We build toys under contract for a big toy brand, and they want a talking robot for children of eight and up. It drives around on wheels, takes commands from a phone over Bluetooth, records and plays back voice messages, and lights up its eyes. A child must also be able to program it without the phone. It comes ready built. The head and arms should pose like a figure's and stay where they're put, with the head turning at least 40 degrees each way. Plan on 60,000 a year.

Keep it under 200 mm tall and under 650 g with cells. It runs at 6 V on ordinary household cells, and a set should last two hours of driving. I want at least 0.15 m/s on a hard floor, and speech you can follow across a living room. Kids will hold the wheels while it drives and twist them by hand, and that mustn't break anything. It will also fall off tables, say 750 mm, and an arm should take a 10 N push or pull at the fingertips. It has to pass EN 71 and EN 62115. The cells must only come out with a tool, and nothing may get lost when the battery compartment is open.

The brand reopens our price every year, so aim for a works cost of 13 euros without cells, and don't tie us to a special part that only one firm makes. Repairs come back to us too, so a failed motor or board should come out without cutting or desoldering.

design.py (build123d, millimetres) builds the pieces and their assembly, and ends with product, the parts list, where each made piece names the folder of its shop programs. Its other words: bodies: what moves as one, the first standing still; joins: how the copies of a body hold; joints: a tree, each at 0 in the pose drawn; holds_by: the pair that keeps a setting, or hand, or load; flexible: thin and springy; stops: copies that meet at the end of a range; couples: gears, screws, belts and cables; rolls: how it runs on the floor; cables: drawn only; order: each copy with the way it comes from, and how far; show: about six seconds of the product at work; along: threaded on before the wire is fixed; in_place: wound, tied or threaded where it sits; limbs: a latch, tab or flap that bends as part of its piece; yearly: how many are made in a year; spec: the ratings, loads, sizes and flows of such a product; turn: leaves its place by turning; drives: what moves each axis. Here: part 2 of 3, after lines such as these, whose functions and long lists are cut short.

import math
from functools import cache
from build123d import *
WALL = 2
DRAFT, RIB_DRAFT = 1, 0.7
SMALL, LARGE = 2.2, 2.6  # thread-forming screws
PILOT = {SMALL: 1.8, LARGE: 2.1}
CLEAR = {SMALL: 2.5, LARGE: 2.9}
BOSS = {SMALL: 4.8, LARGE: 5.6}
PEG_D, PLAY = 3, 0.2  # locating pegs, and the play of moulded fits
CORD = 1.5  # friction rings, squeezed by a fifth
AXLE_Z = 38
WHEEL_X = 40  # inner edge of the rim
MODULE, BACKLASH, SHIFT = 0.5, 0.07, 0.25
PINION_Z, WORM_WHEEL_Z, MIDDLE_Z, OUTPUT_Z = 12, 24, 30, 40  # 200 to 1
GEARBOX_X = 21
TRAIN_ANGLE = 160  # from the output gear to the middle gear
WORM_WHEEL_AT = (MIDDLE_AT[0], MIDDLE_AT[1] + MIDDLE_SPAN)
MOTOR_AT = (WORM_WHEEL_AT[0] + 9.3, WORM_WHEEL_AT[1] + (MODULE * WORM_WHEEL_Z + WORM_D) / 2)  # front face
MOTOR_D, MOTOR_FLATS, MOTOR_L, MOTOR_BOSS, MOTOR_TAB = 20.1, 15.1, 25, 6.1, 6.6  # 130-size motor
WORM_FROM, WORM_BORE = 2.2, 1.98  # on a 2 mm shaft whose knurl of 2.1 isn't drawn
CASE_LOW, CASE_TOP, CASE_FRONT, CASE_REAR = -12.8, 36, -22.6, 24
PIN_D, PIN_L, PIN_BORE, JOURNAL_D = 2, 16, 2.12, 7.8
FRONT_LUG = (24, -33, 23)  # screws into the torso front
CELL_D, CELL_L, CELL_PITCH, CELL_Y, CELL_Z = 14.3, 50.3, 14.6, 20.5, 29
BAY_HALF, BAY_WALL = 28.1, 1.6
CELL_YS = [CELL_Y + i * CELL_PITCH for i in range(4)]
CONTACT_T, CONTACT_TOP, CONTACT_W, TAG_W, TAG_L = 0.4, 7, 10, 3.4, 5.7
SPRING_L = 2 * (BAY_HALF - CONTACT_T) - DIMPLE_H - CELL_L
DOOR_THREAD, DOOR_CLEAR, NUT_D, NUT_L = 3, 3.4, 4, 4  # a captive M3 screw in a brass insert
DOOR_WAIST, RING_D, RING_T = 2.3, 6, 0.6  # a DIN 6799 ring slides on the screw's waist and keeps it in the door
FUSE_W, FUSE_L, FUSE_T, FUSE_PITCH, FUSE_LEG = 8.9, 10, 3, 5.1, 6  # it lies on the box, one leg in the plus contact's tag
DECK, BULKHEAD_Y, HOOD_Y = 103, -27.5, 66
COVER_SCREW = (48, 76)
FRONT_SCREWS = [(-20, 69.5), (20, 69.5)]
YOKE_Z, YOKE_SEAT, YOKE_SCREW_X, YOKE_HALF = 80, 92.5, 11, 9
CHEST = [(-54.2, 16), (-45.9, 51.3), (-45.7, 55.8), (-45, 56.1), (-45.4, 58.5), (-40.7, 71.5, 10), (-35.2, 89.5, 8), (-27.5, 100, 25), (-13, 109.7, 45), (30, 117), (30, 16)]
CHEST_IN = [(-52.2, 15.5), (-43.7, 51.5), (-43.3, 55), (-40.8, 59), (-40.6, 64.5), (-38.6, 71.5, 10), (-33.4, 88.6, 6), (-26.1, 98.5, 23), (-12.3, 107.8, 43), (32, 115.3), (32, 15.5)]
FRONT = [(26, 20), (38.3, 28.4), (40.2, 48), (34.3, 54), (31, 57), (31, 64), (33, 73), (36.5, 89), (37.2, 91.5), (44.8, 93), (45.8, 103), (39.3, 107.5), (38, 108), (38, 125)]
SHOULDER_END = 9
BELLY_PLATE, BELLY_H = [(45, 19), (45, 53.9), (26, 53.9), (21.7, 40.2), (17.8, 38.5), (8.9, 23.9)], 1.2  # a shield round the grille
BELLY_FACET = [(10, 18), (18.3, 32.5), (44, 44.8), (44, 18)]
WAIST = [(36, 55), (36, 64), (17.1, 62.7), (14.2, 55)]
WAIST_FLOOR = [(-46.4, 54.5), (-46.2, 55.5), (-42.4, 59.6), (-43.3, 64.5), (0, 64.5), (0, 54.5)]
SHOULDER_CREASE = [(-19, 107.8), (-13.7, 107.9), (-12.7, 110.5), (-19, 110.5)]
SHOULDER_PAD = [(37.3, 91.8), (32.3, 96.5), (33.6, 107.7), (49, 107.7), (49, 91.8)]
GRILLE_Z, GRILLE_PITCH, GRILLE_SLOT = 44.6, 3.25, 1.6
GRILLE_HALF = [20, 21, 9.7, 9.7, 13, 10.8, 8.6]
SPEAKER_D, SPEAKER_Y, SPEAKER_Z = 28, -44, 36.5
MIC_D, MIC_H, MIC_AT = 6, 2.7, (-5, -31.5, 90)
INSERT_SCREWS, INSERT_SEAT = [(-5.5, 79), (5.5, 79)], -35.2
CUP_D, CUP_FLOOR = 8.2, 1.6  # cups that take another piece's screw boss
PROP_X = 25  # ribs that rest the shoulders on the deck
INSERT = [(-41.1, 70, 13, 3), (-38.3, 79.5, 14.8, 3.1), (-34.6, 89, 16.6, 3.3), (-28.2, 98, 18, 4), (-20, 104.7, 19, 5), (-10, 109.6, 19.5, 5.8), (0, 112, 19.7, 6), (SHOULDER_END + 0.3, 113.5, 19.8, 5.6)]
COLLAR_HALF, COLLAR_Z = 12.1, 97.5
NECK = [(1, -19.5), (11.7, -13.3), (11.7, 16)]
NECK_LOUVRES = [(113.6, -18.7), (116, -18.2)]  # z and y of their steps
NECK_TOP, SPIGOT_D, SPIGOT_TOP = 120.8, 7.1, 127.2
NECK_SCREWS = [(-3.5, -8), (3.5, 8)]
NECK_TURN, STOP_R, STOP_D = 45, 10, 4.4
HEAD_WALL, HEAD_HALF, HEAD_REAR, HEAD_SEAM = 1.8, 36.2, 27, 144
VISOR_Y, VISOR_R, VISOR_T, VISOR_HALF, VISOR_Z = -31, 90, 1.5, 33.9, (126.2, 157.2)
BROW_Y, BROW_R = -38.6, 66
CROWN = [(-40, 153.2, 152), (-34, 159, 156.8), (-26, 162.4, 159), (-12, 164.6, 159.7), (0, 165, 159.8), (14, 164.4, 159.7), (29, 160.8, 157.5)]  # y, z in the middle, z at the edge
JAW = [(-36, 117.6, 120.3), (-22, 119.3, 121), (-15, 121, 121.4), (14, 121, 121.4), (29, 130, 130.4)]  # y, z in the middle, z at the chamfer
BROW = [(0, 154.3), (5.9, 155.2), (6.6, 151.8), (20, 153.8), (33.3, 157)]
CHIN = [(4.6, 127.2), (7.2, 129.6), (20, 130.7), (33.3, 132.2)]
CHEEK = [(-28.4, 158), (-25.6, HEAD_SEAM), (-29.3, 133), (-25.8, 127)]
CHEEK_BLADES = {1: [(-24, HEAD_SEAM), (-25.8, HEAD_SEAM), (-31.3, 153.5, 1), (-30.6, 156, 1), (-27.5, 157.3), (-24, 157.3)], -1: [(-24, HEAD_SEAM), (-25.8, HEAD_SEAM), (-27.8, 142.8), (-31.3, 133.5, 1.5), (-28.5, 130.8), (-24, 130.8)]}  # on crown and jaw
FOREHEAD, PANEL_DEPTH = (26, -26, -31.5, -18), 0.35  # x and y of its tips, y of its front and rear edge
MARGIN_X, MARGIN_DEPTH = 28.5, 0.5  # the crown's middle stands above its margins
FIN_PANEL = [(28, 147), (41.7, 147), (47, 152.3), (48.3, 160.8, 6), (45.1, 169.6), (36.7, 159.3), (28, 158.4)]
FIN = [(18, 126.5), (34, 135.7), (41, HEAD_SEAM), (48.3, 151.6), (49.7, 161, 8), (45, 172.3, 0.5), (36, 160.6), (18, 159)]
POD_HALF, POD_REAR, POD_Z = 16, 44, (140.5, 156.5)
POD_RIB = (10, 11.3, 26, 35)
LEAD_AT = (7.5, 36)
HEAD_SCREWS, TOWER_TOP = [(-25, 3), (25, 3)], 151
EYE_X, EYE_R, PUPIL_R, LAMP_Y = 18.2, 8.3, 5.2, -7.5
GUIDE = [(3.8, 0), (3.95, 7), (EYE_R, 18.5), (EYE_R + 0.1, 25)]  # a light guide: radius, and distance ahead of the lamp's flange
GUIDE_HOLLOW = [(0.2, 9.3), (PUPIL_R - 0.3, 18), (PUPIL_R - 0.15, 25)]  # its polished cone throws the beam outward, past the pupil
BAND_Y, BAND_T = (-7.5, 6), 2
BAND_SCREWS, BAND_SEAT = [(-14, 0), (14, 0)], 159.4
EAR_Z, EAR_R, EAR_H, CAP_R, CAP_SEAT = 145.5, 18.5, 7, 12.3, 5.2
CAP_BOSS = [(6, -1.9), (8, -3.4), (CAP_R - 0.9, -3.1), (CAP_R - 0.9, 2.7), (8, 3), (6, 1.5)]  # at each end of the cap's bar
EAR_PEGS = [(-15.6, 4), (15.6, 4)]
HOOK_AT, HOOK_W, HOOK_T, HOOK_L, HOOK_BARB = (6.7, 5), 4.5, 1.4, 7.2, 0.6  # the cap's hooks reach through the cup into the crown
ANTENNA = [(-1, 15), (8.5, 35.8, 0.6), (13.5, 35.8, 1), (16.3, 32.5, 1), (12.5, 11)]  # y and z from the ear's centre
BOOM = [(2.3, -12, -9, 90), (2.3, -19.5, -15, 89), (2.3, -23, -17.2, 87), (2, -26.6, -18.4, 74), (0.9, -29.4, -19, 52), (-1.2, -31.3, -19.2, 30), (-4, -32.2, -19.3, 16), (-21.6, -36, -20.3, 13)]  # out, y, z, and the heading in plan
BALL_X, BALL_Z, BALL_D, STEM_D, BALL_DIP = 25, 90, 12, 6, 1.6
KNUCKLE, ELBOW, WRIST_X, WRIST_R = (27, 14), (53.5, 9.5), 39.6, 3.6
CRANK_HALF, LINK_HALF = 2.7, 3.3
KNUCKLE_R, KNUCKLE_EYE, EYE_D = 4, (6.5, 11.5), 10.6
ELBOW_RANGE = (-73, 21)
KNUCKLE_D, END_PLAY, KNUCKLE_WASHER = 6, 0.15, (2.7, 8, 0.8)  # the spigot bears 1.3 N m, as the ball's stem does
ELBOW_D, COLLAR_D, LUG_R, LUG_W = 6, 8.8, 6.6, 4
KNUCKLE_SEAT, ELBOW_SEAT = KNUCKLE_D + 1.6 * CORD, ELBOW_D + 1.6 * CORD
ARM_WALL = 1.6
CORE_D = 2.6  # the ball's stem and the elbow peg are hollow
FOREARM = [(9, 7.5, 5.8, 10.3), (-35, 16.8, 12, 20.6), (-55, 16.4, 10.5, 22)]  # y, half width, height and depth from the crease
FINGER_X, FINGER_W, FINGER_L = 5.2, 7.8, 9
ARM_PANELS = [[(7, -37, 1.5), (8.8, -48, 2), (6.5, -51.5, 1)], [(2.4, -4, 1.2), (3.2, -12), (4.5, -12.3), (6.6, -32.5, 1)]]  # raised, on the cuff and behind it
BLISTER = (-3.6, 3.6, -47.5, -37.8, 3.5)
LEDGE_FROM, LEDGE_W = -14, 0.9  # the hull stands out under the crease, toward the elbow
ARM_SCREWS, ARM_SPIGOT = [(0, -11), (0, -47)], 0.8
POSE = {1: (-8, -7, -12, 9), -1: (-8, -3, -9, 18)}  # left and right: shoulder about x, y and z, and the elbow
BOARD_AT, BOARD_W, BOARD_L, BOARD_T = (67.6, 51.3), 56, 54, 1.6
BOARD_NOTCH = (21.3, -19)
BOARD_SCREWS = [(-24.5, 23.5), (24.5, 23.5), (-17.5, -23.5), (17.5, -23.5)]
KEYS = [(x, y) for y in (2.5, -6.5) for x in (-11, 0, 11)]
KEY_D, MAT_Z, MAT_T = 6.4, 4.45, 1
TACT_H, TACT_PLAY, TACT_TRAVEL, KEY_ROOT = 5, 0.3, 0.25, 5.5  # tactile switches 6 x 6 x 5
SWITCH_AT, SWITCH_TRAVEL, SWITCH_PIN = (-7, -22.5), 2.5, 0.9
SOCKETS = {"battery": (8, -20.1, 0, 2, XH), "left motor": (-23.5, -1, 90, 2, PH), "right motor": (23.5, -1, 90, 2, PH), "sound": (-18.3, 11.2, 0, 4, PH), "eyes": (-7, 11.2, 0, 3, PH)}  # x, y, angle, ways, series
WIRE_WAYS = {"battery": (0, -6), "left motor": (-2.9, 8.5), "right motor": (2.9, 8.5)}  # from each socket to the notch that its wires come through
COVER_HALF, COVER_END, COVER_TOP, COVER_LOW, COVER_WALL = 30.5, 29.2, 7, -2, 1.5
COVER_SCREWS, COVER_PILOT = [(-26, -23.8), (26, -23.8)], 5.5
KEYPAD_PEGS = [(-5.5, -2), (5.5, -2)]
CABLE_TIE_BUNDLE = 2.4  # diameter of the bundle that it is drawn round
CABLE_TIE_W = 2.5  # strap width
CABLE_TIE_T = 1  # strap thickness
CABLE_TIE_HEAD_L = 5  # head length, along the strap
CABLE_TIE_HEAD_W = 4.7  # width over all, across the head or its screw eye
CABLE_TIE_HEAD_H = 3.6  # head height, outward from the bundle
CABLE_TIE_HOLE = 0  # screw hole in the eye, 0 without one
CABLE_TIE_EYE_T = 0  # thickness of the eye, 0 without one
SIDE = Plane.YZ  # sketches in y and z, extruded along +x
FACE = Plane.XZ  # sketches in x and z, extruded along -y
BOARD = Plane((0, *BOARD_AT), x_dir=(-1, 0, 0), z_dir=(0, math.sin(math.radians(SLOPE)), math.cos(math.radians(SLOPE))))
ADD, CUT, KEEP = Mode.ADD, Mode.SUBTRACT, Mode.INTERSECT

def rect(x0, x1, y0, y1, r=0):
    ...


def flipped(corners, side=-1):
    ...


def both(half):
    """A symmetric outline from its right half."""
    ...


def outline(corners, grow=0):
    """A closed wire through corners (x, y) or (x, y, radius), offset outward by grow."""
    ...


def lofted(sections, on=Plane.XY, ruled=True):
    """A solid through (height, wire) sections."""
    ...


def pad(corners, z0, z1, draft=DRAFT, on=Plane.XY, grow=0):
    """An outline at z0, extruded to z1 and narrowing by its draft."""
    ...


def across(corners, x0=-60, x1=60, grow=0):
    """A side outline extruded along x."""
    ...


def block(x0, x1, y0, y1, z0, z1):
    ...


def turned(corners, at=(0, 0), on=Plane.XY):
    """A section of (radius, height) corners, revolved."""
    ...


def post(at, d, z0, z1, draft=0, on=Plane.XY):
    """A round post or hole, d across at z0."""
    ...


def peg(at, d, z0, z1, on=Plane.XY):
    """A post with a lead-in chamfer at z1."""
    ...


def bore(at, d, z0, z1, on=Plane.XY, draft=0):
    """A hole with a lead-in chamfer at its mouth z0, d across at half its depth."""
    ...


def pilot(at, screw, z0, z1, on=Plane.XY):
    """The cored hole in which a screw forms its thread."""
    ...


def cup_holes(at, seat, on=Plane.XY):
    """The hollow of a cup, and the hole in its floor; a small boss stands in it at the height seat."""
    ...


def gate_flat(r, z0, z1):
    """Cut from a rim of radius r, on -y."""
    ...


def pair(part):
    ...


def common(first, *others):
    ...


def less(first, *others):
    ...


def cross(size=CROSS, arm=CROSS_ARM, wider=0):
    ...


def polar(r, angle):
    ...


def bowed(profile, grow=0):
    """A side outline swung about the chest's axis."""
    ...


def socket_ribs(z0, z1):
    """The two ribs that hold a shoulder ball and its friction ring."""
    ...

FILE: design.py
def make_shoulder_yoke():
    half, foot = BALL_X + 4.9, AXLE_Z + CASE_TOP
    with BuildPart() as yoke:
        with BuildSketch(Plane.XY.offset(YOKE_Z)):
            RectangleRounded(2 * half, 2 * YOKE_HALF + 1, 0.4)
        extrude(amount=WALL)
        add(pair(post((YOKE_SCREW_X, 0), 8.6, YOKE_SEAT, YOKE_Z + 1, -RIB_DRAFT)))  # screw towers
        add(pair(post((YOKE_SCREW_X, 0), 5.6, YOKE_SEAT - WALL, YOKE_Z, -RIB_DRAFT)) + pair(post((YOKE_SCREW_X, 0), CLEAR[LARGE], YOKE_Z, DECK)), mode=CUT)
        add(socket_ribs(YOKE_Z + 1, BALL_Z))
        add([pad(rect(-half + 2, half - 2, y - 0.75, y + 0.75), YOKE_Z + 1, foot + 0.6) for y in (-7, 7)])  # stiffeners
    return yoke.part


def chest_layer(corners, height, draft=0):
    """What stands on the chest, height above it, within an outline seen from the front."""
    return common(bowed(CHEST, height), pad(corners, 0, 60, draft, FACE))


def grille():
    slots = []
    for row, half in enumerate(GRILLE_HALF):
        z, h = GRILLE_Z - row * GRILLE_PITCH, GRILLE_SLOT / 2
        slant = (0.8, 0, 0, 0, -0.6, -0.6, -0.6)[row]
        if row < 2:  # the speaker's ring crosses these
            inner = 12.4 + row * 1.2
            slots += [rect(-inner, inner, z - h, z + h), *(flipped([(inner + 1.3, z - h), (half + slant, z - h), (half - slant, z + h), (inner + 1.3, z + h)], s) for s in (1, -1))]
        else:
            slots.append(both([(half + slant, z - h), (half - slant, z + h)]))
    for s in (1, -1):
        slots += [flipped([(11.2, 33.6), (13.3, 33.6), (14.4, 36.3), (14.2, 39), (11.4, 39), (11.8, 36.3)], s), flipped([(15.7, 36.4), (17.6, 39), (15.7, 39)], s)]
    return [pad(slot, 40, 60, 0, FACE) for slot in slots]


NECK_GAP = both([(1.2, -19.9), (COLLAR_HALF - 0.1, -13.6), (COLLAR_HALF + 0.3, 12)])


@cache
def make_torso_front():
    lx, ly, lz = FRONT_LUG
    mx, my, mz = MIC_AT
    behind = bowed(CHEST_IN, 0.5)
    with BuildPart() as front:
        add(bowed(CHEST))
        add(chest_layer(both(BELLY_PLATE), BELLY_H))
        add(pair(less(pad(BELLY_FACET, 30, 60, 0, FACE), Pos(6, 0, 0) * bowed(CHEST, 0.45))), mode=CUT)  # facets that run out toward the sides
        add(pair(common(bowed(CHEST, 0.4), pad(SHOULDER_PAD, 7, 60, 0, FACE))))
        add(pair(less(pad(WAIST, 30, 60, 0, FACE), bowed(WAIST_FLOOR))), mode=CUT)
        add(bowed(SHOULDER_CREASE), mode=CUT)
        add(bowed(CHEST_IN), mode=CUT)
        add(pad(both(FRONT), 60, -SHOULDER_END, -0.6, FACE, grow=-0.3), mode=KEEP)
        add(pad(NECK_GAP, 100, 120, 0), mode=CUT)
        add(grille(), mode=CUT)
        # seats and bosses
        r, y = SPEAKER_D / 2, -SPEAKER_Y
        add(common(turned([(r - 1.6, 60), (r - 1.4, y), (r + 0.1, y), (r + 0.1, y - 2.2), (r + 0.4, y - 2.6), (r + 1.5, y - 2.6), (r + 1.7, 60)], (0, SPEAKER_Z), FACE), behind))
        add([common(post(at, BOSS[LARGE], -BULKHEAD_Y, 45, -RIB_DRAFT, FACE), behind) for at in FRONT_SCREWS])
        add([pilot(at, LARGE, -BULKHEAD_Y, -BULKHEAD_Y + 11.5, FACE) for at in FRONT_SCREWS], mode=CUT)
        add(pair(common(pad(rect(lx - 2.2, lx + 2.2, lz, lz + 6.5), -ly - 3, 55, -0.6, FACE, grow=-0.02), behind)))
        add(pair(pilot((lx, ly), SMALL, lz, lz + 5.4)), mode=CUT)
        add([common(post(at, CUP_D, -INSERT_SEAT - CUP_FLOOR, 45, -DRAFT, FACE), behind) for at in INSERT_SCREWS])
        add([hole for at in INSERT_SCREWS for hole in cup_holes(at, -INSERT_SEAT, FACE)], mode=CUT)
        add(pair(common(pad(rect(PROP_X - 0.85, PROP_X + 0.85, DECK + 0.05, 120), 22, 1 - SHOULDER_END, 0.6, FACE), behind)))
        add(common(post((mx, mz), MIC_D + 2.8, -my - MIC_H - 1, 45, -DRAFT, FACE), behind))
        add([bore((mx, mz), MIC_D + 0.1, -my - MIC_H - 1, -my, FACE), post((mx, mz), 2, 28, 45, on=FACE)], mode=CUT)
    return front.part


def chest_loft(rows, section):
    """A loft up the chest through sections that stand square to it."""
    wires = []
    for i, (y, z, *size) in enumerate(rows):
        before, after = rows[max(i - 1, 0)], rows[min(i + 1, len(rows) - 1)]
        way = (0, 1, 0) if y > SHOULDER_END else (0, after[0] - before[0], after[1] - before[1])
        wires.append(Plane((0, y, z), x_dir=(-1, 0, 0), z_dir=way) * outline(both(section(*size))))
    return Solid.make_loft(wires)


@cache
def insert_form(inset=0):
    rows = list(INSERT)
    if inset:
        rows[0] = (rows[0][0] + 0.28 * inset, rows[0][1] + inset, *rows[0][2:])
        rows[-1] = (rows[-1][0] + 1, rows[-1][1] + 0.15, *rows[-1][2:])
    band = chest_loft(rows, lambda w, h: [(w + 0.6 - inset, -4), (w - 0.5 - inset, h - 1.3 - inset * 0.7), (w - 2.2 - inset * 0.6, h - inset)])
    return less(band, pad(rect(-COLLAR_HALF, COLLAR_HALF, COLLAR_Z, 140, 4), -12, 50, -0.8, FACE, grow=inset))


@cache
def make_chest_insert():
    mx, _, mz = MIC_AT
    panel = [(-41, 70.4, 5.3, 4.2), (-38.3, 79.5, 6.2, 4.6), (-34.6, 89, 7, 5), (-30.6, 95.2, 7.4, 5.4)]
    with BuildPart() as insert:
        add(insert_form())
        add(less(chest_loft(panel, lambda w, h: [(w + 4.2, 1.9), (w + 2.6, h - 0.9), (w + 0.6, h - 0.7), (w, h)]), pad(rect(-20, 20, COLLAR_Z - 0.9, 140), 0, 50, -1, FACE)))
        add(insert_form(1.5), mode=CUT)
        add(bowed(CHEST, 0.05), mode=CUT)
        add([common(post(at, BOSS[SMALL], -INSERT_SEAT, 46, -DRAFT, FACE), insert_form(0.7).fuse(bowed(CHEST))) for at in INSERT_SCREWS])
        add([pilot(at, SMALL, -INSERT_SEAT, 5.6 - INSERT_SEAT, FACE) for at in INSERT_SCREWS], mode=CUT)
        add(pad(rect(mx - 0.9, mx + 0.9, mz - 0.8, mz + 1.7), 34, 50, -DRAFT, FACE), mode=CUT)  # sound hole
    return insert.part


def neck_form(inset=0):
    column = pad(both(NECK), DECK - bool(inset), NECK_TOP - inset, grow=-inset)
    wing = common(pad(rect(-19.8, 19.8, SHOULDER_END + 0.4, 17.4, 1.5), DECK - bool(inset), 125, grow=-inset), across([(0, 90), (25, 90), (25, 119.6), (0, 118.9)], grow=-inset))
    return column.fuse(wing)


@cache
def make_neck():
    with BuildPart() as neck:
        add(neck_form())
        for z, y in NECK_LOUVRES:  # the recess under the chin, open upward
            add(pair(pad([(1.2, -21), (1.2, y), (9.8, y + 5), (9.8, -21)], z, 125, -2)), mode=CUT)
        add(common(turned([(14.5, NECK_TOP), (21, NECK_TOP - 1.5), (21, NECK_TOP + 1), (14.5, NECK_TOP + 1)]), block(-25, 25, -25, 0, 110, 130)), mode=CUT)  # the chin swings over this
        add(neck_form(WALL), mode=CUT)
        add([post(at, BOSS[LARGE] - 0.4, DECK, NECK_TOP - 1, -0.6) for at in NECK_SCREWS])
        add([pilot(at, LARGE, DECK, NECK_TOP - 3) for at in NECK_SCREWS], mode=CUT)
        add([turned([(0, NECK_TOP - 1), (SPIGOT_D / 2 + 0.06, NECK_TOP - 1), (SPIGOT_D / 2 - 0.02, SPIGOT_TOP - 0.5), (SPIGOT_D / 2 - 0.35, SPIGOT_TOP), (0, SPIGOT_TOP)]), peg((0, STOP_R), STOP_D, NECK_TOP - 1, NECK_TOP + 2.2)])  # spigot and stop
        add(pilot((0, 0), LARGE, SPIGOT_TOP, NECK_TOP - 3), mode=CUT)
    return neck.part


# ---------------------------------------------------------------- head
def arc_front(y, r, z0, z1, draft=0):
    """A drum of radius r whose front lies at y."""
    return Pos(0, y + r) * Rot(0, 0, 90) * post((0, 0), 2 * r, z0, z1, draft)


def crown_arc(top, edge):
    return Wire([Edge.make_three_point_arc((38, edge - 0.5), (0, top), (-38, edge - 0.5)), *Wire.make_polygon([(-38, edge - 0.5), (-38, 135), (38, 135), (38, edge - 0.5)], close=False).edges()])


def head_plan(z, inset):
    return pad(rect(-HEAD_HALF, HEAD_HALF, -45, HEAD_REAR, 4), HEAD_SEAM - math.copysign(bool(inset), z - HEAD_SEAM), z, 0.7, grow=-inset)


def pod(z, inset):
    """The lamp lead's housing at the back of the head."""
    way = math.copysign(1, z - HEAD_SEAM)
    plan, start = rect(-POD_HALF, POD_HALF, HEAD_REAR - 6, POD_REAR, 4), HEAD_SEAM - way * bool(inset)
    return lofted([(start, outline(plan, -inset)), (z - way * (1.5 + inset * 0.6), outline(plan, -inset - 0.25)), (z - way * inset, outline(plan, -inset * 0.6 - 1.7))])


def fin(z):
    return common(across(FIN, 30, 40), pad(rect(HEAD_HALF - 2.5, HEAD_HALF - 0.25, 10, 60), HEAD_SEAM, z, 0.7))


def cheek_cut():
    return across([(-45, 165), (CHEEK[0][0] - 0.3, 165), *CHEEK, (-45, CHEEK[-1][1])], 32.2, 45)


def cheek_blade(way):
    return common(across(CHEEK_BLADES[way], 30, 40), pad(rect(HEAD_HALF - 2.1, HEAD_HALF - 0.05, -40, 0), HEAD_SEAM, HEAD_SEAM + way * 15, 0.7))


def fin_panel():
    return less(across(FIN_PANEL, 30, 45), pad(rect(0, HEAD_HALF - 0.25 - PANEL_DEPTH, 10, 60), HEAD_SEAM, 175, 0.7))


@cache
def crown_top(inset=0):
    return lofted([(-y - inset * 0.7 * (y < -30), crown_arc(mid - inset, edge - inset)) for y, mid, edge in CROWN], FACE, ruled=False)


@cache
def crown_form(inset=0):
    return common(crown_top(inset), head_plan(170, inset), arc_front(BROW_Y + inset, BROW_R, HEAD_SEAM - 2, 170, DRAFT)).fuse(pod(POD_Z[1], inset))


def visor_form(grow=0):
    drum = less(arc_front(VISOR_Y - grow, VISOR_R + grow, VISOR_Z[0] - grow, VISOR_Z[1] + grow), arc_front(VISOR_Y + VISOR_T + grow, VISOR_R - VISOR_T - grow, 100, 180))
    edge = both([(6, VISOR_Z[0]), (20, 127.6), (VISOR_HALF - 3.5, 130.8), (VISOR_HALF, 133), (VISOR_HALF, VISOR_Z[1] - 0.4), (0, VISOR_Z[1])])
    return common(drum, pad(edge, 15, 40, 0, FACE, grow))


def lens_ribs(z0, z1, xs):
    """Ribs behind the eye lens."""
    back = arc_front(VISOR_Y + 2 * VISOR_T + 0.08, VISOR_R - 2 * VISOR_T, z1, z0, -0.6)
    return [common(pad(rect(x - 0.6, x + 0.6, -31, -18), z1, z0, -RIB_DRAFT), back) for x in xs]


def hook_slots(beyond, z, x0, x1):
    """Ways for an ear cap's hooks, with room to bend."""
    (y, up), half = HOOK_AT, (HOOK_W + PLAY) / 2
    return [across(flipped(rect(y - HOOK_T - HOOK_BARB - 0.3, y + beyond, z + up - half, z + up + half), way), x0, x1) for way in (1, -1)]


def ear_holes():
    return [part for hole in [*(post((y, EAR_Z + z), PEG_D + PLAY, 30, 45, on=SIDE) for y, z in EAR_PEGS), *hook_slots(PLAY / 2, EAR_Z, 30, 45)] for part in pair(hole)]


@cache
def make_crown():
    with BuildPart() as crown:
        add(crown_form())
        add(pair(less(pad([(MARGIN_X, -23), (37.5, -19), (37.5, 28), (MARGIN_X, 28)], 157, 164, -25), Pos(0, 0, -MARGIN_DEPTH) * crown_top())), mode=CUT)
        add(pair(fin(175)))
        add(pair(fin_panel()), mode=CUT)
        add(pair(pad(rect(*POD_RIB), POD_Z[1] - 0.5, POD_Z[1] + 1.2, 3)))
        add(crown_form(HEAD_WALL), mode=CUT)
        add(pair(common(block(BROW[-1][0], HEAD_HALF - 1, -32, VISOR_Y + 6.4, HEAD_SEAM, 170), crown_form(0.5))))  # the cheeks' return in front of the visor
        add(pad(both([(BROW[-1][0] + 0.3, HEAD_SEAM - 1), *BROW[::-1]]), -VISOR_Y - 7, 50, 0, FACE), mode=CUT)
        add(pair(cheek_cut()), mode=CUT)
        add(pair(cheek_blade(1)))
        x, y, *edges = FOREHEAD
        with BuildSketch(Plane.XY.offset(150)):
            with BuildLine():
                for edge in edges:
                    ThreePointArc((-x, y), (0, edge), (x, y))
            make_face()
        add(less(extrude(amount=20, mode=Mode.PRIVATE), Pos(0, 0, -PANEL_DEPTH) * crown_top()), mode=CUT)  # forehead panel
        # bosses and ribs
        add([common(post(at, BOSS[LARGE], TOWER_TOP, 170, -RIB_DRAFT), crown_form(1)) for at in HEAD_SCREWS])
        add([pilot(at, LARGE, TOWER_TOP, TOWER_TOP + 9.8) for at in HEAD_SCREWS], mode=CUT)
        add([common(post(at, CUP_D, BAND_SEAT - CUP_FLOOR, 170, -DRAFT), crown_form(1)) for at in BAND_SCREWS])
        add([hole for at in BAND_SCREWS for hole in cup_holes(at, BAND_SEAT)], mode=CUT)
        add([common(rib, crown_form(1)) for rib in lens_ribs(170, 149, (-6, 6))])
        add([common(pad(rect(x - 0.6, x + 0.6, -34, -26), 170, VISOR_Z[1] + 0.05, 0), crown_form(1)) for x in (-10, 10)])
        add(ear_holes(), mode=CUT)
    return crown.part


@cache
def jaw_form(inset=0):
    def section(mid, edge):
        return outline(both([(0, mid - 0.01, 0), (14, edge, 12), (38, max(131.4, edge + 6)), (38, 150)]), -inset)

    keel = lofted([(-y, section(mid, edge)) for y, mid, edge in JAW], FACE)
    front = arc_front(VISOR_Y - 2.2 + inset * 1.05, VISOR_R + 20 - 10 * inset, HEAD_SEAM + 2, 110, RIB_DRAFT)
    return common(keel, head_plan(110, inset), front).fuse(pod(POD_Z[0], inset))


def stop_slot(z0, z1):
    with BuildSketch(Plane.XY.offset(z0)) as slot:
        SlotArc(Edge.make_three_point_arc(*(polar(STOP_R, 90 + a) for a in (-NECK_TURN + 1, 0, NECK_TURN - 1))), STOP_D + 0.4)
    return Solid.extrude(slot.sketch.faces()[0], (0, 0, z1 - z0))


def mouth():
    return [pad(both([(half - 0.3, z - 1.2), (half, z)]), -VISOR_Y + 1.6, 40, 0, FACE) for half, z in ((3.6, 126.9), (3.2, 125.3), (2.8, 123.7))]


@cache
def make_jaw():
    floor = JAW[2][1]
    with BuildPart() as jaw:
        add(jaw_form())
        add(pair(fin(120)))
        add(jaw_form(HEAD_WALL), mode=CUT)
        add(pair(common(pad(rect(CHIN[-1][0] - 0.2, HEAD_HALF - 0.5, -30, -25.2), HEAD_SEAM, 129.5, 0.7), across([(-25, 129), (-25, HEAD_SEAM), *CHEEK[1:]], 30, 40))))  # cheeks
        add(pad(both([*CHIN, (CHIN[-1][0] + 0.3, HEAD_SEAM + 1)]), -VISOR_Y - 7, 50, 0, FACE), mode=CUT)
        add(pair(cheek_cut()), mode=CUT)
        add(pair(cheek_blade(-1)))
        add(mouth(), mode=CUT)
        # neck bearing, towers, ribs and tabs
        add(post((0, 0), 13, floor + 1, SPIGOT_TOP - 0.15, DRAFT))
        add([bore((0, 0), SPIGOT_D + 0.22, floor, 130, draft=0.6), bore((0, 0), SPIGOT_D + 1.6 * CORD, SPIGOT_TOP - 0.15, SPIGOT_TOP - 2.1), stop_slot(floor - 1, floor + 3)], mode=CUT)
        add([common(post(at, 8.4, TOWER_TOP, 115, -0.6), jaw_form(1).fuse(block(-31, 31, -10, 10, 140, 160))) for at in HEAD_SCREWS])
        add([post(at, 5.5, TOWER_TOP - WALL, 110, -0.6) for at in HEAD_SCREWS] + [post(at, CLEAR[LARGE], 130, 160) for at in HEAD_SCREWS], mode=CUT)
        add([common(rib, jaw_form(1)) for rib in lens_ribs(110, HEAD_SEAM - 2, (-28, 0, 28))])
        add([common(pad(rect(x - 0.6, x + 0.6, -32, -26), VISOR_Z[0] - 0.05, 110, -RIB_DRAFT), jaw_form(1)) for x in (-4, 4)])
        inside = HEAD_HALF - HEAD_WALL - 0.15
        add([part for y in (-14, 16) for part in pair(common(pad(rect(inside - 1.8, inside, y - 0.8, y + 0.8), 125, HEAD_SEAM + 2, 0.6).fuse(block(inside - 1, inside + 1, y - 0.6, y + 0.6, 125, HEAD_SEAM - 0.2)), jaw_form(1).fuse(block(0, 40, -30, 30, 140, 150))))])
        prop = [(LAMP_Y + 1.15, 118), (LAMP_Y + 11, 118), (LAMP_Y + 4.2, HEAD_SEAM + 1.5), (LAMP_Y + 1.15, HEAD_SEAM + 1.5)]  # behind each lamp, between its leads
        add(pair(common(across(prop), pad(rect(EYE_X - 0.6, EYE_X + 0.6, LAMP_Y + 1.45, LAMP_Y + 12), 146, 118, -0.6), jaw_form(1))))
        add(Pos(*LEAD_AT) * pad(both([(3.8, -1.6, 1), (3.8, 1.6, 1), (0.8, 1.6), (0.8, 12)]), 139, HEAD_SEAM + 1, 0), mode=CUT)  # the lamps' wires are laid in through the slit
    return jaw.part


def eye_rings(grow):
    """Three arcs round each pupil."""
    with BuildSketch(FACE.offset(20)) as rings:
        with Locations((-EYE_X, HEAD_SEAM), (EYE_X, HEAD_SEAM)):
            Circle(EYE_R + grow)
            Circle(PUPIL_R - grow, mode=CUT)
            with PolarLocations(EYE_R - 1.5, 3, 90):
                Rectangle(6, 1.3 - 2 * grow, mode=CUT)
    return Compound([Solid.extrude(face, (0, -15, 0)) for face in rings.sketch.faces()])


def make_visor():
    with BuildPart() as visor:
        add(visor_form())
        add(eye_rings(0.1), mode=CUT)
    return visor.part


def about_lamp(section):
    """A section of (radius, distance ahead) corners, revolved about the left lamp's axis."""
    return turned([(0, section[0][1]), *section, (0, section[-1][1])], (EYE_X, HEAD_SEAM), FACE.offset(-LAMP_Y))

def make_eye_lens():
    front = arc_front(VISOR_Y + VISOR_T, VISOR_R - VISOR_T, 100, 180)
    back = arc_front(VISOR_Y + 2 * VISOR_T, VISOR_R - 2 * VISOR_T, 100, 180)
    with BuildPart() as lens:
        add(common(less(front, back), pad(rect(-29, 29, HEAD_SEAM - 9.6, HEAD_SEAM + 9.6, 4), 15, 40, 0, FACE)))
        add(less(common(eye_rings(0), arc_front(VISOR_Y - 0.1, VISOR_R, 100, 180)), arc_front(VISOR_Y + VISOR_T + 0.5, VISOR_R - VISOR_T, 100, 180)))
        add(pair(common(about_lamp(GUIDE), arc_front(VISOR_Y + VISOR_T + 0.7, VISOR_R - VISOR_T, 100, 180))))
        add(pair(about_lamp(GUIDE_HOLLOW)), mode=CUT)
        add(pair(about_lamp([(2.65, 0), (2.55, 7.8, 1)])), mode=CUT)  # sockets for 5 mm lamps
    return lens.part


def band_form(lift):
    _, top, edge = CROWN[4]
    return lofted([(y, crown_arc(top + lift, edge + lift)) for y in (-20, 20)], FACE)


def make_headband():
    with BuildPart() as band:
        add(band_form(BAND_T + 0.1))
        add(pad(rect(-HEAD_HALF + 0.1, HEAD_HALF - 0.1, *BAND_Y), 159, 170, 2), mode=KEEP)
        add(band_form(0.1), mode=CUT)
        add([common(post(at, BOSS[SMALL], BAND_SEAT, 170, -DRAFT), band_form(1)) for at in BAND_SCREWS])
        add([pilot(at, SMALL, BAND_SEAT, BAND_SEAT + 5.6) for at in BAND_SCREWS], mode=CUT)
    return band.part


def ear_form(inset=0):
    """About the ear's centre, the axis along +x from the side of the head."""
    if not inset:
        return turned([(0, 0), (EAR_R, 0), (EAR_R - 0.2, EAR_H - 1.3, 3), (CAP_R + 0.8, EAR_H), (0, EAR_H)], on=SIDE)
    return turned([(0, -1), (EAR_R - inset, -1), (EAR_R - inset - 0.2, EAR_H - 1.2 - inset, 1.5), (CAP_R + inset, EAR_H - 0.3 - inset), (CAP_R + inset - 0.1, CAP_SEAT - inset), (0, CAP_SEAT - inset)], on=SIDE)


def ear_cup(*fittings):
    with BuildPart() as cup:
        add([ear_form(), *fittings])
        add(ear_form(1.7), mode=CUT)
        add(post((0, 0), 2 * CAP_R + PLAY, CAP_SEAT, EAR_H + 1, on=SIDE), mode=CUT)
        add([common(post(at, 3.6, 0, EAR_H, -DRAFT, SIDE), ear_form(0.5)) for at in EAR_PEGS] + [peg(at, PEG_D, 1, -2.4, SIDE) for at in EAR_PEGS])
        add(hook_slots(HOOK_BARB + PLAY, 0, 2, EAR_H), mode=CUT)
    return cup.part


def make_right_ear_cup():
    return ear_cup()


@cache
def make_left_ear_cup():
    section = outline([(-1.25, -3), (1.95, -2.1), (1.95, 2.1), (-1.25, 3)])
    stations = [Plane((x, y, z), x_dir=(*polar(1, heading - 90), 0), z_dir=(*polar(1, heading + 180), 0)) for x, y, z, heading in BOOM]
    boom = Solid.make_loft([at * section for at in stations], True)
    return ear_cup(lofted([(0.2, outline(ANTENNA)), (3.4, outline(ANTENNA, -0.1)), (4.2, outline(ANTENNA, -0.7))], SIDE), boom)


def make_ear_cap():
    y, z = HOOK_AT
    hook = [(y - HOOK_T - 0.15, 0.5), (y, 0.5), (y, -HOOK_L), (y + HOOK_BARB, -HOOK_L), (y + HOOK_BARB, -HOOK_L - 0.4), (y - 0.3, -HOOK_L - 2), (y - HOOK_T, -HOOK_L - 2)]
    with BuildPart() as cap:
        with BuildSketch(Plane.XZ):
            add(Face(outline([(0, 0), (CAP_R, 0), (CAP_R, 2.2, 0.5), (CAP_R - 1.3, 2.2, 0.4), (CAP_R - 1.8, 1.3), (0, 2)])))
        revolve(axis=Axis.Z)
        add([block(-7, 7, at, at + 1.1, 1, 2.3) for at in (-1.7, 0.2)])  # the bar across it
        add(pair(pad(CAP_BOSS, 1, 2.5, 5)))
        add(gate_flat(CAP_R, -1, 3), mode=CUT)
        add(pair(common(pad(hook, 0, -10, 0, FACE), pad(rect(0, 10, z - HOOK_W / 2, z + HOOK_W / 2), 0.5, -10, 0.6))))
    return cap.part


# ---------------------------------------------------------------- arms
def link(corners, half):
    """A bar with bevelled edges, from its side outline."""
    return lofted([(-half, outline(corners, -0.7)), (1 - half, outline(corners)), (half - 1, outline(corners)), (half, outline(corners, -0.7))], FACE)


def knuckle_bore():
    """The eye's bore and the seat of its friction ring."""
    (low, top), r, seat = KNUCKLE_EYE, (KNUCKLE_D + PLAY) / 2, KNUCKLE_SEAT / 2
    return turned([(0, low - 1), (r, low - 1), (r, top - 1.8), (seat, top - 1.8), (seat, top - 0.3), (seat + 0.15, top), (seat + 0.15, top + 2), (0, top + 2)], (KNUCKLE[0], 0))


def stem_core():
    return post((0, 0), CORE_D + 0.2, -BALL_D / 2 - 1, 13, 0.6, SIDE)


def make_shoulder():
    kx, (low, top), r = KNUCKLE[0], KNUCKLE_EYE, STEM_D / 2
    with BuildPart() as shoulder:
        with BuildSketch(Plane.XY):
            Circle(BALL_D / 2)
            Polygon((0, 0), (11.5, 0), (11.5, r - 0.6), (10.5, r), (0, r), align=None)
            split(bisect_by=Plane.ZX)
        revolve(axis=Axis.X)
        add(link([(9, -r - 0.2), (13.5, -r - 0.2), (kx - 4.4, low - 2.2), (kx - 4.3, top - 0.1), (kx - 6.6, top - 0.1), (11.5, r + 0.2), (9, r + 0.2)], CRANK_HALF))
        add(turned([(0, low), (EYE_D / 2, low, 0.8), (EYE_D / 2, top), (0, top)], (kx, 0)))
        add(knuckle_bore(), mode=CUT)
        add([stem_core(), *(pad(rect(-1.6, 1.6, -3, 3, 1.2), way * 7, way * 2.8, 2, FACE) for way in (1, -1))], mode=CUT)  # the ball is cored out
    return shoulder.part


def upper_arm_holes():
    """The knuckle screw's pilot and the core that hollows the link from below."""
    return [pilot((KNUCKLE[0], 0), SMALL, KNUCKLE_EYE[0] - END_PLAY, KNUCKLE[1] + 4), pad(rect(KNUCKLE[0] + 7.6, WRIST_X + 1.2, -1.3, 1.3, 1), ELBOW[1] - 6.5, ELBOW[1] + 1.8)]


def peg_core():
    return post((0, ELBOW[1]), CORE_D, ELBOW[0] + 4, WRIST_X + 3, 0.6, SIDE)


def make_upper_arm():
    (kx, kz), (ex, ez), (low, top) = KNUCKLE, ELBOW, KNUCKLE_EYE
    clear, foot, r = kx + EYE_D / 2 + 0.3, top + END_PLAY, KNUCKLE_D / 2
    with BuildPart() as arm:
        add(link([(kx + 1, kz + 3.3), (kx + 7, kz + 2, 12), (WRIST_X, ez + 3.3), (WRIST_X, ez - 3.8), (clear, kz - 6), (clear, top + 0.25), (kx + 1, top + 0.25)], LINK_HALF))
        add(turned([(0, foot), (EYE_D / 2, foot), (EYE_D / 2, foot + 1), (KNUCKLE_R, foot + 2), (KNUCKLE_R, kz + 7, 3.7), (0, kz + 7)], (kx, 0)))  # the dome, and its collar on the eye
        add(turned([(0, ez - 4.8), (WRIST_R, ez - 4.8, 1.2), (WRIST_R, ez + 4.8, 2.2), (0, ez + 4.6)], (WRIST_X, 0)))
        # knuckle spigot, elbow peg, collar and stop lug
        add([peg((kx, 0), KNUCKLE_D, top + 1, low - END_PLAY), turned([(0, foot), (r + 0.5, foot), (r - 0.1, foot - 0.6), (0, foot - 0.6)], (kx, 0))])
        add([peg((0, ez), ELBOW_D, WRIST_X, ex + 3.4, SIDE), post((0, ez), COLLAR_D, ex - 2.6, ex - 0.4, on=SIDE)])
        add(block(ex - 2.6, ex - 0.4, -LUG_W / 2, LUG_W / 2, ez - LUG_R, ez))
        add([*upper_arm_holes(), peg_core()], mode=CUT)
    return arm.part


def forearm_size(y):
    """Half width, height and depth at y."""
    a, b = FOREARM[:2] if y > FOREARM[1][0] else FOREARM[1:]
    return [p + (q - p) * (y - a[0]) / (b[0] - a[0]) for p, q in zip(a[1:], b[1:])]


@cache
def forearm_form(way, inset=0):
    """The top (way = 1) or hull (-1) of a forearm, about the elbow; the crease lies at z = 0."""
    def section(y, swell):
        w, *high = (s + swell - inset for s in forearm_size(y))
        h = way * high[way < 0]
        shape = [(1, 0), (0.88, 0.4), (0.54, 0.82), (0, 1)] if way > 0 else [(1, 0), (0.8, 0.45), (0.44, 0.87), (0, 1)]
        arch = Edge.make_spline([(u * w, v * h) for u, v in both(shape)], parameters=list(range(7)))
        past = [(-w, 0), (-w, -way), (w, -way), (w, 0)] if inset else [(-w, 0), (w, 0)]
        return (-y, Wire([arch, *Wire.make_polygon(past, close=False).edges()]))

    rear, band, front = (row[0] for row in FOREARM)
    rows = [(rear + 1, 0), (band, 0), (front - 1, 0)] if inset > 0 else [(rear + 1, 0), (band + 1.4, 0), (band + 0.8, 0.55), (band - 0.8, 0.55), (band - 1.4, 0), (front + 1.2, 0), (front - 1, -1.8)]
    ends = across([(rear, -way * 2), (rear - 0.5, way * 28), (front + 0.5, way * 28), (front, -way * 2)], grow=-inset)
    return common(lofted([section(*row) for row in rows], FACE), ends)


def forearm_half(way):
    """For the left arm: the elbow peg comes in from -x."""
    with BuildPart() as half:
        add(forearm_form(way))
        add(forearm_form(way, ARM_WALL), mode=CUT)
        add([common(pad(rect(x0, x1, -6.5, 12), 0, way * 20, -RIB_DRAFT), forearm_form(way, 0.8)) for x0, x1 in ((-4.6, -2.9), (-0.1, 2.9))])  # bearing ribs
        add([post((0, 0), ELBOW_D + PLAY, -12, 4, on=SIDE), post((0, 0), ELBOW_SEAT, -0.5, 1.8, on=SIDE)], mode=CUT)
    return half.part


@cache
def make_left_forearm_top():
    front = FOREARM[2][0]
    tip = front - FINGER_L
    finger = [(front + 1.4, 5), (front + 1.4, 8.6), (tip + 0.2, 8.4, 1.2), (tip, 0.6, 0.5), (tip + 3, 0.6, 0.5), (tip + 3.3, 5.2, 1)]
    with BuildPart() as top:
        add(forearm_half(1))
        for height, plan in [*((0.6, pad(both(panel), 4, 20, 0)) for panel in ARM_PANELS), (1.4, pad(rect(*BLISTER), 10.8, 14, 25))]:
            add(common(less(Pos(0, 0, height) * forearm_form(1), forearm_form(1, 0.8)), plan))
        w = FINGER_W / 2
        bevels = [pad(both([(w, 0), (w, tip + 1), (w - 1.6, tip - 0.6)]), 0, 10, 2), pad(both([(w + 1, -1), (w + 1, 6.3), (w - 2, 9.3)]), 50, 70, 0, FACE)]
        add(pair(Pos(FINGER_X, 0) * common(across(finger), *bevels)))
        add(pair(lofted([(-0.1, outline(rect(FINGER_X - 4.2, FINGER_X + 4.2, front - 1, front + 0.4))), (5.1, outline(rect(FINGER_X - 3.7, FINGER_X + 3.7, front - 1, front + 0.15)))])), mode=CUT)
        # upper stop and screw bosses
        edge, raised = COLLAR_D / 2 + 1, math.radians(-ELBOW_RANGE[0])
        stop = (LUG_W / 2 - edge * math.cos(raised)) / math.sin(raised)
        add(common(pad(rect(-3.3, 0.3, edge, 12), stop + 0.02, 20, -RIB_DRAFT), forearm_form(1, 0.8)))
        add([common(post(at, BOSS[SMALL], -ARM_SPIGOT, 20, -RIB_DRAFT), forearm_form(1, 0.8)) for at in ARM_SCREWS])
        add([pilot(at, SMALL, -ARM_SPIGOT, depth) for at, depth in zip(ARM_SCREWS, (6.5, 9))], mode=CUT)
    return top.part


@cache
def make_left_forearm_hull():
    rear, front = FOREARM[0][0], FOREARM[2][0]
    tip = front - FINGER_L
    thumb = [(front + 1.2, -13.4), (front + 1.2, -17), (tip + 0.2, -16.8, 1.5), (tip, -7.6, 0.5), (tip + 3, -7.6, 0.5), (tip + 3.3, -13.4, 1)]
    with BuildPart() as hull:
        add(forearm_half(-1))
        add(common(across(thumb), pad(both([(3.2, -16.5, 2.6), (5, -7)]), 50, 70, 0, FACE), pad(both([(6, 0), (6, tip + 2), (3.4, tip - 0.6)]), -7, -18, 4)))
        start, end = (forearm_size(y)[0] for y in (LEDGE_FROM, rear))
        ledge = [(z, outline([(start - 1 - back, LEDGE_FROM), (start - 0.2 - back, LEDGE_FROM), (end + out - back, rear - 0.2), (end - 1 - back, rear - 0.2)])) for z, back, out in ((0, 0, LEDGE_W), (-1, 0.1, LEDGE_W), (-4.5, 1.3, 0))]
        add(less(lofted(ledge), forearm_form(-1, 0.8)))
        add(lofted([(0.1, outline(rect(-9.4, 9.4, front - 1, front + 0.6))), (-13.4, outline(rect(-5.4, 5.4, front - 1, front + 0.3)))]), mode=CUT)  # the palm
        # lower stop and screw towers
        stop = Vector(-LUG_W / 2, -LUG_R).rotate(Axis.Z, -ELBOW_RANGE[1]).X
        add(common(pad(rect(-3.2, 0.2, -8, stop - 0.05), -3.6, -20, -RIB_DRAFT), forearm_form(-1, 0.8)))
        add([common(post(at, 7.6, 0, -25, -0.6), forearm_form(-1, 0.8)) for at in ARM_SCREWS])
        add([hole for at in ARM_SCREWS for hole in (post(at, 4.8, -ARM_SPIGOT - CUP_FLOOR, -25, -0.6), *cup_holes(at, -ARM_SPIGOT))], mode=CUT)
    return hull.part


def make_right_forearm_top():
    with BuildPart() as top:
        add(make_left_forearm_top())
        mirror(about=Plane.YZ, mode=Mode.REPLACE)
    return top.part


def make_right_forearm_hull():
    with BuildPart() as hull:
        add(make_left_forearm_hull())
        mirror(about=Plane.YZ, mode=Mode.REPLACE)
    return hull.part


# ---------------------------------------------------------------- board, keys and cover; z = 0 is the board's top
def socket_size(name):
    ways, series = SOCKETS[name][3:]
    return series["pitch"] * (ways - 1) + 2 * series["end"], series["depth"]


def socket_pins(name):
    """About the middle of the housing."""
    ways, series = SOCKETS[name][3:]
    return [(series["pitch"] * (k - (ways - 1) / 2), series["row"]) for k in range(ways)]


def socket_place(name):
    x, y, angle = SOCKETS[name][:3]
    return Location((x, y, 0), angle)


def wire_way(name):
    x, y = SOCKETS[name][:2]
    return x + WIRE_WAYS[name][0], y + WIRE_WAYS[name][1]


def board_outline():
    w, l, (nx, ny) = BOARD_W / 2, BOARD_L / 2, BOARD_NOTCH
    bx, mx, my = wire_way("battery")[0], *wire_way("right motor")
    side = [(nx, -l, 1), (nx, ny, 1), (w, ny, 1), (w, my - 2.5, 0.6), (mx - 1, my - 2.5, 1), (mx - 1, my + 2.5, 1), (w, my + 2.5, 0.6), (w, l, 1)]
    low = [(bx - 3, -l, 0.6), (bx - 3, -l + 2, 1), (bx + 3, -l + 2, 1), (bx + 3, -l, 0.6)]
    return both(side) + low


def make_main_board():
    with BuildPart() as board:
        with BuildSketch():
            add(Face(outline(board_outline())))
            with Locations(*BOARD_SCREWS):
                Circle(CLEAR[SMALL] / 2, mode=CUT)
            with Locations(SWITCH_AT), GridLocations(SWITCH_TRAVEL, 1, 3, 1):
                Circle(SWITCH_PIN / 2, mode=CUT)
            for name, (*_, series) in SOCKETS.items():
                with Locations(socket_place(name)), Locations(*socket_pins(name)):
                    Circle(series["hole"] / 2, mode=CUT)
        extrude(amount=BOARD_T)
    return board.part


def cover_form(inset=0):
    plan = rect(-COVER_HALF, COVER_HALF, -COVER_END, COVER_END, 2.5)
    return lofted([(COVER_LOW - bool(inset), outline(plan, -inset)), (COVER_TOP - 1 - inset * 0.7, outline(plan, -0.15 - inset)), (COVER_TOP - inset, outline(plan, -1.1 - inset * 0.7))])


def cover_ear():
    """Where the body shell's screw enters, in the cover's coordinates."""
    at = BOARD.to_local_coords(Vector(0, *COVER_SCREW))
    return at.Y, at.Z


def cover_pilot():
    return pilot(cover_ear(), LARGE, COVER_HALF + 0.3, COVER_HALF - 6.4, SIDE).fuse(post(cover_ear(), PILOT[LARGE] + 1.2, COVER_HALF + 0.5, 45, on=SIDE))


@cache
def make_key_cover():
    ey, ez = cover_ear()
    under = COVER_TOP - COVER_WALL
    with BuildPart() as cover:
        add(cover_form())
        add(pair(common(across([(COVER_END - 3, COVER_LOW + 0.3), (ey + 3.2, COVER_LOW + 0.3), (ey + 3, ez + 3.2, 2.5), (COVER_END - 3, ez + 3.2)]), pad(rect(COVER_HALF - 6, COVER_HALF + 0.25, 20, 45), COVER_LOW, 8, RIB_DRAFT))))
        add(cover_form(COVER_WALL), mode=CUT)
        add(pair(cover_pilot()), mode=CUT)
        add([post(at, BOSS[SMALL], 0, under + 0.5, -DRAFT) for at in BOARD_SCREWS] + [post(at, 7.4, COVER_LOW, under + 0.5, -RIB_DRAFT) for at in COVER_SCREWS])
        x, y = COVER_SCREWS[1]
        add(pair(pad(rect(x - 3.3, COVER_HALF - 1, 1 - COVER_END, y + 2, 1), COVER_LOW, under + 0.2, -RIB_DRAFT)))  # the towers run into the corners
        add([pilot(at, SMALL, 0, 5.7) for at in BOARD_SCREWS], mode=CUT)
        add([post(at, 4.6, COVER_LOW + 1.6, 9, -RIB_DRAFT) for at in COVER_SCREWS] + [post(at, CLEAR[SMALL], -5, 5) for at in COVER_SCREWS], mode=CUT)
        add([peg(at, 2, under + 0.5, under - 2) for at in KEYPAD_PEGS])
        with BuildSketch(Plane.XY.offset(under - 0.8)):
            with Locations(*KEYS):
                Circle(KEY_D / 2 + 0.45)
            with Locations(SWITCH_AT):
                RectangleRounded(SWITCH_TRAVEL + 3.6, 3.2, 0.5)
            for name in WIRE_WAYS:
                with Locations(Location(wire_way(name), SOCKETS[name][2])):
                    RectangleRounded(4.6, 2, 0.5)
        extrude(amount=3, mode=CUT)
        for name in SOCKETS:  # windows, with a lead-in
            w, d = (s / 2 + 0.5 for s in socket_size(name))
            add(socket_place(name) * lofted([(z, outline(rect(-w, w, -d, d, 0.5), grow)) for z, grow in ((under - 0.1, 0.45), (under + 0.35, 0), (COVER_TOP + 1, 0))]), mode=CUT)
        for name, (dx, dy) in WIRE_WAYS.items():  # slits through which the wires are laid in
            add(Location(wire_way(name), 90 * (1 - math.copysign(1, dx) if dx else math.copysign(1, dy))) * pad(rect(0, 6, -0.75, 0.75), COVER_LOW - 1, COVER_TOP + 1, -0.6), mode=CUT)
    return cover.part


def make_keypad():
    with BuildPart() as keypad:
        with BuildSketch(Plane.XY.offset(MAT_Z)):
            with Locations((0, KEYPAD_PEGS[0][1])):
                RectangleRounded(32, 18.5, 3)
            with Locations(*KEYPAD_PEGS):
                Circle(0.8, mode=CUT)  # stretched over the cover's pegs
        extrude(amount=MAT_T)
        add([turned([(0, MAT_Z + 0.5), (KEY_D / 2, MAT_Z + 0.5), (KEY_D / 2 - 0.1, COVER_TOP + 1.6, 0.8), (0, COVER_TOP + 1.6)], at) for at in KEYS])
        add([post(at, 4.4, MAT_Z, TACT_H + TACT_PLAY, 3) for at in KEYS], mode=CUT)  # over the switches' plungers
    return keypad.part


# ---------------------------------------------------------------- bought parts
def make_screw(d, length):
    """Pan head, thread-forming; the head bears on z = 0."""
    with BuildPart() as screw:
        add(turned([(0, -length), (0.1 * d, -length), (d / 2, 0.8 * d - length), (d / 2, 0), (0.95 * d, 0), (0.95 * d, 0.8 * d, 0.45 * d), (0, 0.8 * d)]))
        add(pad(cross(d, 0.25 * d), d, 0.35 * d, 3), mode=CUT)
    return screw.part


def make_door_screw():
    """Captive screw M3 x 10 with an ISO 7045 head; only its end is threaded."""
    r, waist = DOOR_THREAD / 2, DOOR_WAIST / 2
    with BuildPart() as screw:
        add(turned([(0, -10), (r - 0.35, -10), (r, -9.65), (r, NUT_L - 10), (waist, NUT_L - 10), (waist, 0), (2.8, 0), (2.8, 2.4, 1.3), (0, 2.4)]))
        add(pad(cross(3, 0.75), 3, 1, 3), mode=CUT)
    return screw.part


def make_door_ring():
    with BuildPart() as ring:
        with BuildSketch():
            Circle(RING_D / 2)
            Circle(DOOR_WAIST / 2, mode=CUT)
            Rectangle(RING_D, 1.94, align=(Align.MIN, Align.CENTER), mode=CUT)
        extrude(amount=RING_T)
    return ring.part


def make_fuse():
    with BuildPart() as fuse:
        Box(FUSE_W, FUSE_L, FUSE_T, align=(Align.CENTER, Align.MIN, Align.CENTER))
        fillet(fuse.edges(), 0.8)
        add([post((x, 0), 0.5, -1, FUSE_LEG, on=FACE) for x in (-FUSE_PITCH / 2, FUSE_PITCH / 2)])
        add(post((-FUSE_PITCH / 2, 0), 2.8, FUSE_LEG - 1 - CONTACT_T, FUSE_LEG - 2.5, 45, FACE))  # the solder on the contact's tag
    return fuse.part


def make_door_insert():
    with BuildPart() as insert:
        Cylinder(NUT_D / 2, NUT_L, align=(Align.CENTER, Align.CENTER, Align.MAX))
        Hole(DOOR_THREAD / 2)
    return insert.part


def make_ring(inside, cord=CORD):
    with BuildPart() as ring:
        Torus((inside + cord) / 2, cord / 2)
    return ring.part


def make_cable_tie_tie():
    r = CABLE_TIE_BUNDLE / 2
    with BuildPart() as tie:
        with Locations((-r - CABLE_TIE_T / 2, 0, -r - CABLE_TIE_HEAD_H / 2)):
            Box(CABLE_TIE_HEAD_L, CABLE_TIE_HEAD_W, CABLE_TIE_HEAD_H)
            fillet(tie.edges().filter_by(Axis.Z), CABLE_TIE_HEAD_L / 5)
            fillet(tie.faces().sort_by(Axis.Z)[0].edges(), CABLE_TIE_T / 3)
            Box(CABLE_TIE_T * 2, CABLE_TIE_W + 0.6, CABLE_TIE_HEAD_H, mode=Mode.SUBTRACT)  # the slot for the tail
            Box(CABLE_TIE_T, CABLE_TIE_W, CABLE_TIE_HEAD_H)  # the tail, cut flush
        with BuildSketch(Plane.XZ):  # the strap leaves the head sideways and comes back down into it
            Circle(r + CABLE_TIE_T)
            with Locations((-(r + CABLE_TIE_T) / 2, -(r + CABLE_TIE_T) / 2)):
                Rectangle(r + CABLE_TIE_T, r + CABLE_TIE_T)
            Circle(r, mode=Mode.SUBTRACT)
            with Locations((-r / 2, -r / 2)):
                Rectangle(r, r, mode=Mode.SUBTRACT)
        extrude(amount=CABLE_TIE_W / 2, both=True)
        if CABLE_TIE_HOLE:  # the screw eye below the head, its back flush with the head's side, so that the tail runs along the wall
            with BuildSketch(Plane((-r - CABLE_TIE_T / 2 - CABLE_TIE_HEAD_L / 2, 0, -r - CABLE_TIE_HEAD_H - CABLE_TIE_HOLE), (0, 1, 0), (1, 0, 0))):
                Circle(CABLE_TIE_HOLE)
                with Locations((0, CABLE_TIE_HOLE / 2 + 0.5)):
                    Rectangle(1.4 * CABLE_TIE_HOLE, CABLE_TIE_HOLE + 1)
                Circle(CABLE_TIE_HOLE / 2, mode=Mode.SUBTRACT)
            extrude(amount=CABLE_TIE_EYE_T)
    return tie.part


def make_pin():
    with BuildPart() as pin:
        Cylinder(PIN_D / 2, PIN_L, align=(Align.CENTER, Align.CENTER, Align.MIN))
        chamfer(pin.edges().filter_by(GeomType.CIRCLE), 0.2)
    return pin.part


def make_washer(inside, outside, thickness):
    with BuildPart() as washer:
        Cylinder(outside / 2, thickness, align=(Align.CENTER, Align.CENTER, Align.MIN))
        Hole(inside / 2)
    return washer.part


def make_cell():
    with BuildPart() as cell:
        add(turned([(0, 0), (CELL_D / 2, 0, 0.5), (CELL_D / 2, CELL_L - 1.2, 0.5), (2.55, CELL_L - 1.2), (2.55, CELL_L), (0, CELL_L)]))
    return cell.part


def make_lamp():
    with BuildPart() as lamp:
        add(turned([(0, 0), (2.9, 0), (2.9, 1), (2.5, 1), (2.5, 8.6, 2.4), (0, 8.6)]))
        add([block(x - 0.25, x + 0.25, -0.25, 0.25, -4, 0) for x in (-1.25, 1.25)])
    return lamp.part


def make_motor():
    cap = 5
    with BuildPart() as motor:
        for less_by, z0, z1 in ((0, cap - MOTOR_L, 0), (1, -MOTOR_L, cap - MOTOR_L)):
            with BuildSketch(Plane.XY.offset(z0)):
                Circle((MOTOR_D - less_by) / 2)
                Rectangle(MOTOR_D + 1, MOTOR_FLATS - less_by, mode=KEEP)
            extrude(amount=z1 - z0)
        fillet(motor.faces().sort_by(Axis.Z)[-1].edges(), 0.9)
        add(post((0, 0), MOTOR_BOSS, -MOTOR_L - 1.5, 1.6))
        add(post((0, 0), PIN_D + 0.04, -2.6, 2), mode=CUT)
        add([block(x - 0.2, x + 0.2, -1, 1, -MOTOR_L - 3, -MOTOR_L) for x in (-MOTOR_TAB, MOTOR_TAB)])
    return motor.part


def make_motor_shaft():
    with BuildPart() as shaft:
        add(turned([(0, -2.5), (PIN_D / 2, -2.5), (PIN_D / 2, 8.8), (PIN_D / 2 - 0.2, 9), (0, 9)]))
    return shaft.part


def make_speaker():
    """The rim lies on z = 0 and the magnet points to -z."""
    r = SPEAKER_D / 2
    with BuildPart() as speaker:
        add(turned([(0, -1.2), (4.8, -2), (10, -0.4), (r - 2, -0.6), (r - 2, 0), (r, 0), (r, -1.1), (r - 2.3, -1.1), (11.4, -3.1), (6.75, -3.1), (6.75, -5, 0.5), (0, -5)]))
        add(block(-2.6, 2.6, -10.7, -7.1, -3.9, -3))  # terminals
    return speaker.part


def make_microphone():
    with BuildPart() as microphone:
        add(turned([(0, 0), (MIC_D / 2, 0), (MIC_D / 2, MIC_H, 0.3), (0, MIC_H)]))
        add([post((x, 0), 1.3, -0.2, 0) for x in (-1.1, 1.1)])
    return microphone.part


def make_switch_body():
    with BuildPart() as body:
        add(block(-5.8, 5.8, -2, 2, 0, 5))
        add(block(-SWITCH_TRAVEL - 0.1, SWITCH_TRAVEL + 0.1, -1.1, 1.1, 4, 6), mode=CUT)
        add([block(x - 0.3, x + 0.3, -0.2, 0.2, -3.2, 0) for x in (-SWITCH_TRAVEL, 0, SWITCH_TRAVEL)])
    return body.part


def make_switch_lever():
    with BuildPart() as lever:
        add(block(-SWITCH_TRAVEL, 0, -1, 1, 4.05, 9))
    return lever.part


def make_socket(name):
    (w, d), series = (s / 2 for s in socket_size(name)), SOCKETS[name][4]
    with BuildPart() as socket:
        add(block(-w, w, -d, d, 0, series["height"]))
        add([block(0.5 - w, w - 0.5, 0.5 - d, d - 0.5, 1.2, 9), block(-0.6, 0.6, 0, d, 2, 9)], mode=CUT)  # with its keyway
        add([post(at, series["hole"] - 0.25, -3.2, 0) for at in socket_pins(name)])
    return socket.part


def make_plug(name):
    (w, d), series = (s / 2 for s in socket_size(name)), SOCKETS[name][4]
    rim = series["height"]
    with BuildPart() as plug:
        add([block(0.49 - w, w - 0.49, 0.49 - d, d - 0.49, 1.2, rim), block(-0.5, 0.5, 0, d - 0.1, 2.5, rim), block(-w, w, -d, d, rim, series["mated"])])
    return plug.part


# ---------------------------------------------------------------- places
def frame(origin, z_dir, x_dir=None):
    return Plane(origin, x_dir=x_dir, z_dir=z_dir).location


def point(place, *at):
    return [round(v, 3) for v in (place * Pos(*at)).position]


def heading(place, *way):
    return [round(v, 4) for v in (place * Pos(*way)).position - place.position]


def meshed(angle, count, other, line):
    """The angle at which a gear of "other" teeth meshes with one that stands at angle."""
    return line + 180 - (180 - count * (line - angle)) / other


SIDES = {1: "left", -1: "right"}
MIDDLE_TURN = meshed(0, OUTPUT_Z, PINION_Z, TRAIN_ANGLE)
WORM_WHEEL_TURN = meshed(MIDDLE_TURN, MIDDLE_Z, PINION_Z, 90)
WORM_TOOTH = MOTOR_AT[0] - WORM_FROM - WORM_WHEEL_AT[0] + math.radians(WORM_WHEEL_TURN - 90) * MODULE * WORM_WHEEL_Z / 2
WORM_TURN = -360 * WORM_TOOTH / (math.pi * MODULE)
GEARBOX = {s: Pos(s * GEARBOX_X, 0, AXLE_Z) * SIDE.location for s in SIDES}
MOTOR = {s: frame((s * GEARBOX_X, MOTOR_AT[0], AXLE_Z + MOTOR_AT[1]), (0, -1, 0), (0, 0, -1)) for s in SIDES}
WHEEL = {s: frame((s * WHEEL_X, 0, AXLE_Z), (s, 0, 0), (0, 0, 1)) for s in SIDES}
SHOULDER = {s: Pos(s * BALL_X, 0, BALL_Z) * Rot(Z=z) * Rot(Y=y) * Rot(X=x) for s, (x, y, z, _) in POSE.items()}
OUTWARD = {s: SHOULDER[s] * Rot(Z=90 - 90 * s) for s in SIDES}
ARM = {s: SHOULDER[s] * Pos(s * ELBOW[0], 0, ELBOW[1]) * Rot(X=POSE[s][3]) for s in SIDES}
EAR = {1: Pos(HEAD_HALF + 0.05, 0, EAR_Z), -1: Pos(-HEAD_HALF - 0.05, 0, EAR_Z) * Rot(Z=180)}
ON_BOARD = BOARD.location
SOCKET = {name: ON_BOARD * socket_place(name) for name in SOCKETS}
CELL = [frame((-way * (BAY_HALF - CONTACT_T - SPRING_L), y, CELL_Z), (way, 0, 0)) for y, way in zip(CELL_YS, (1, -1, 1, -1))]
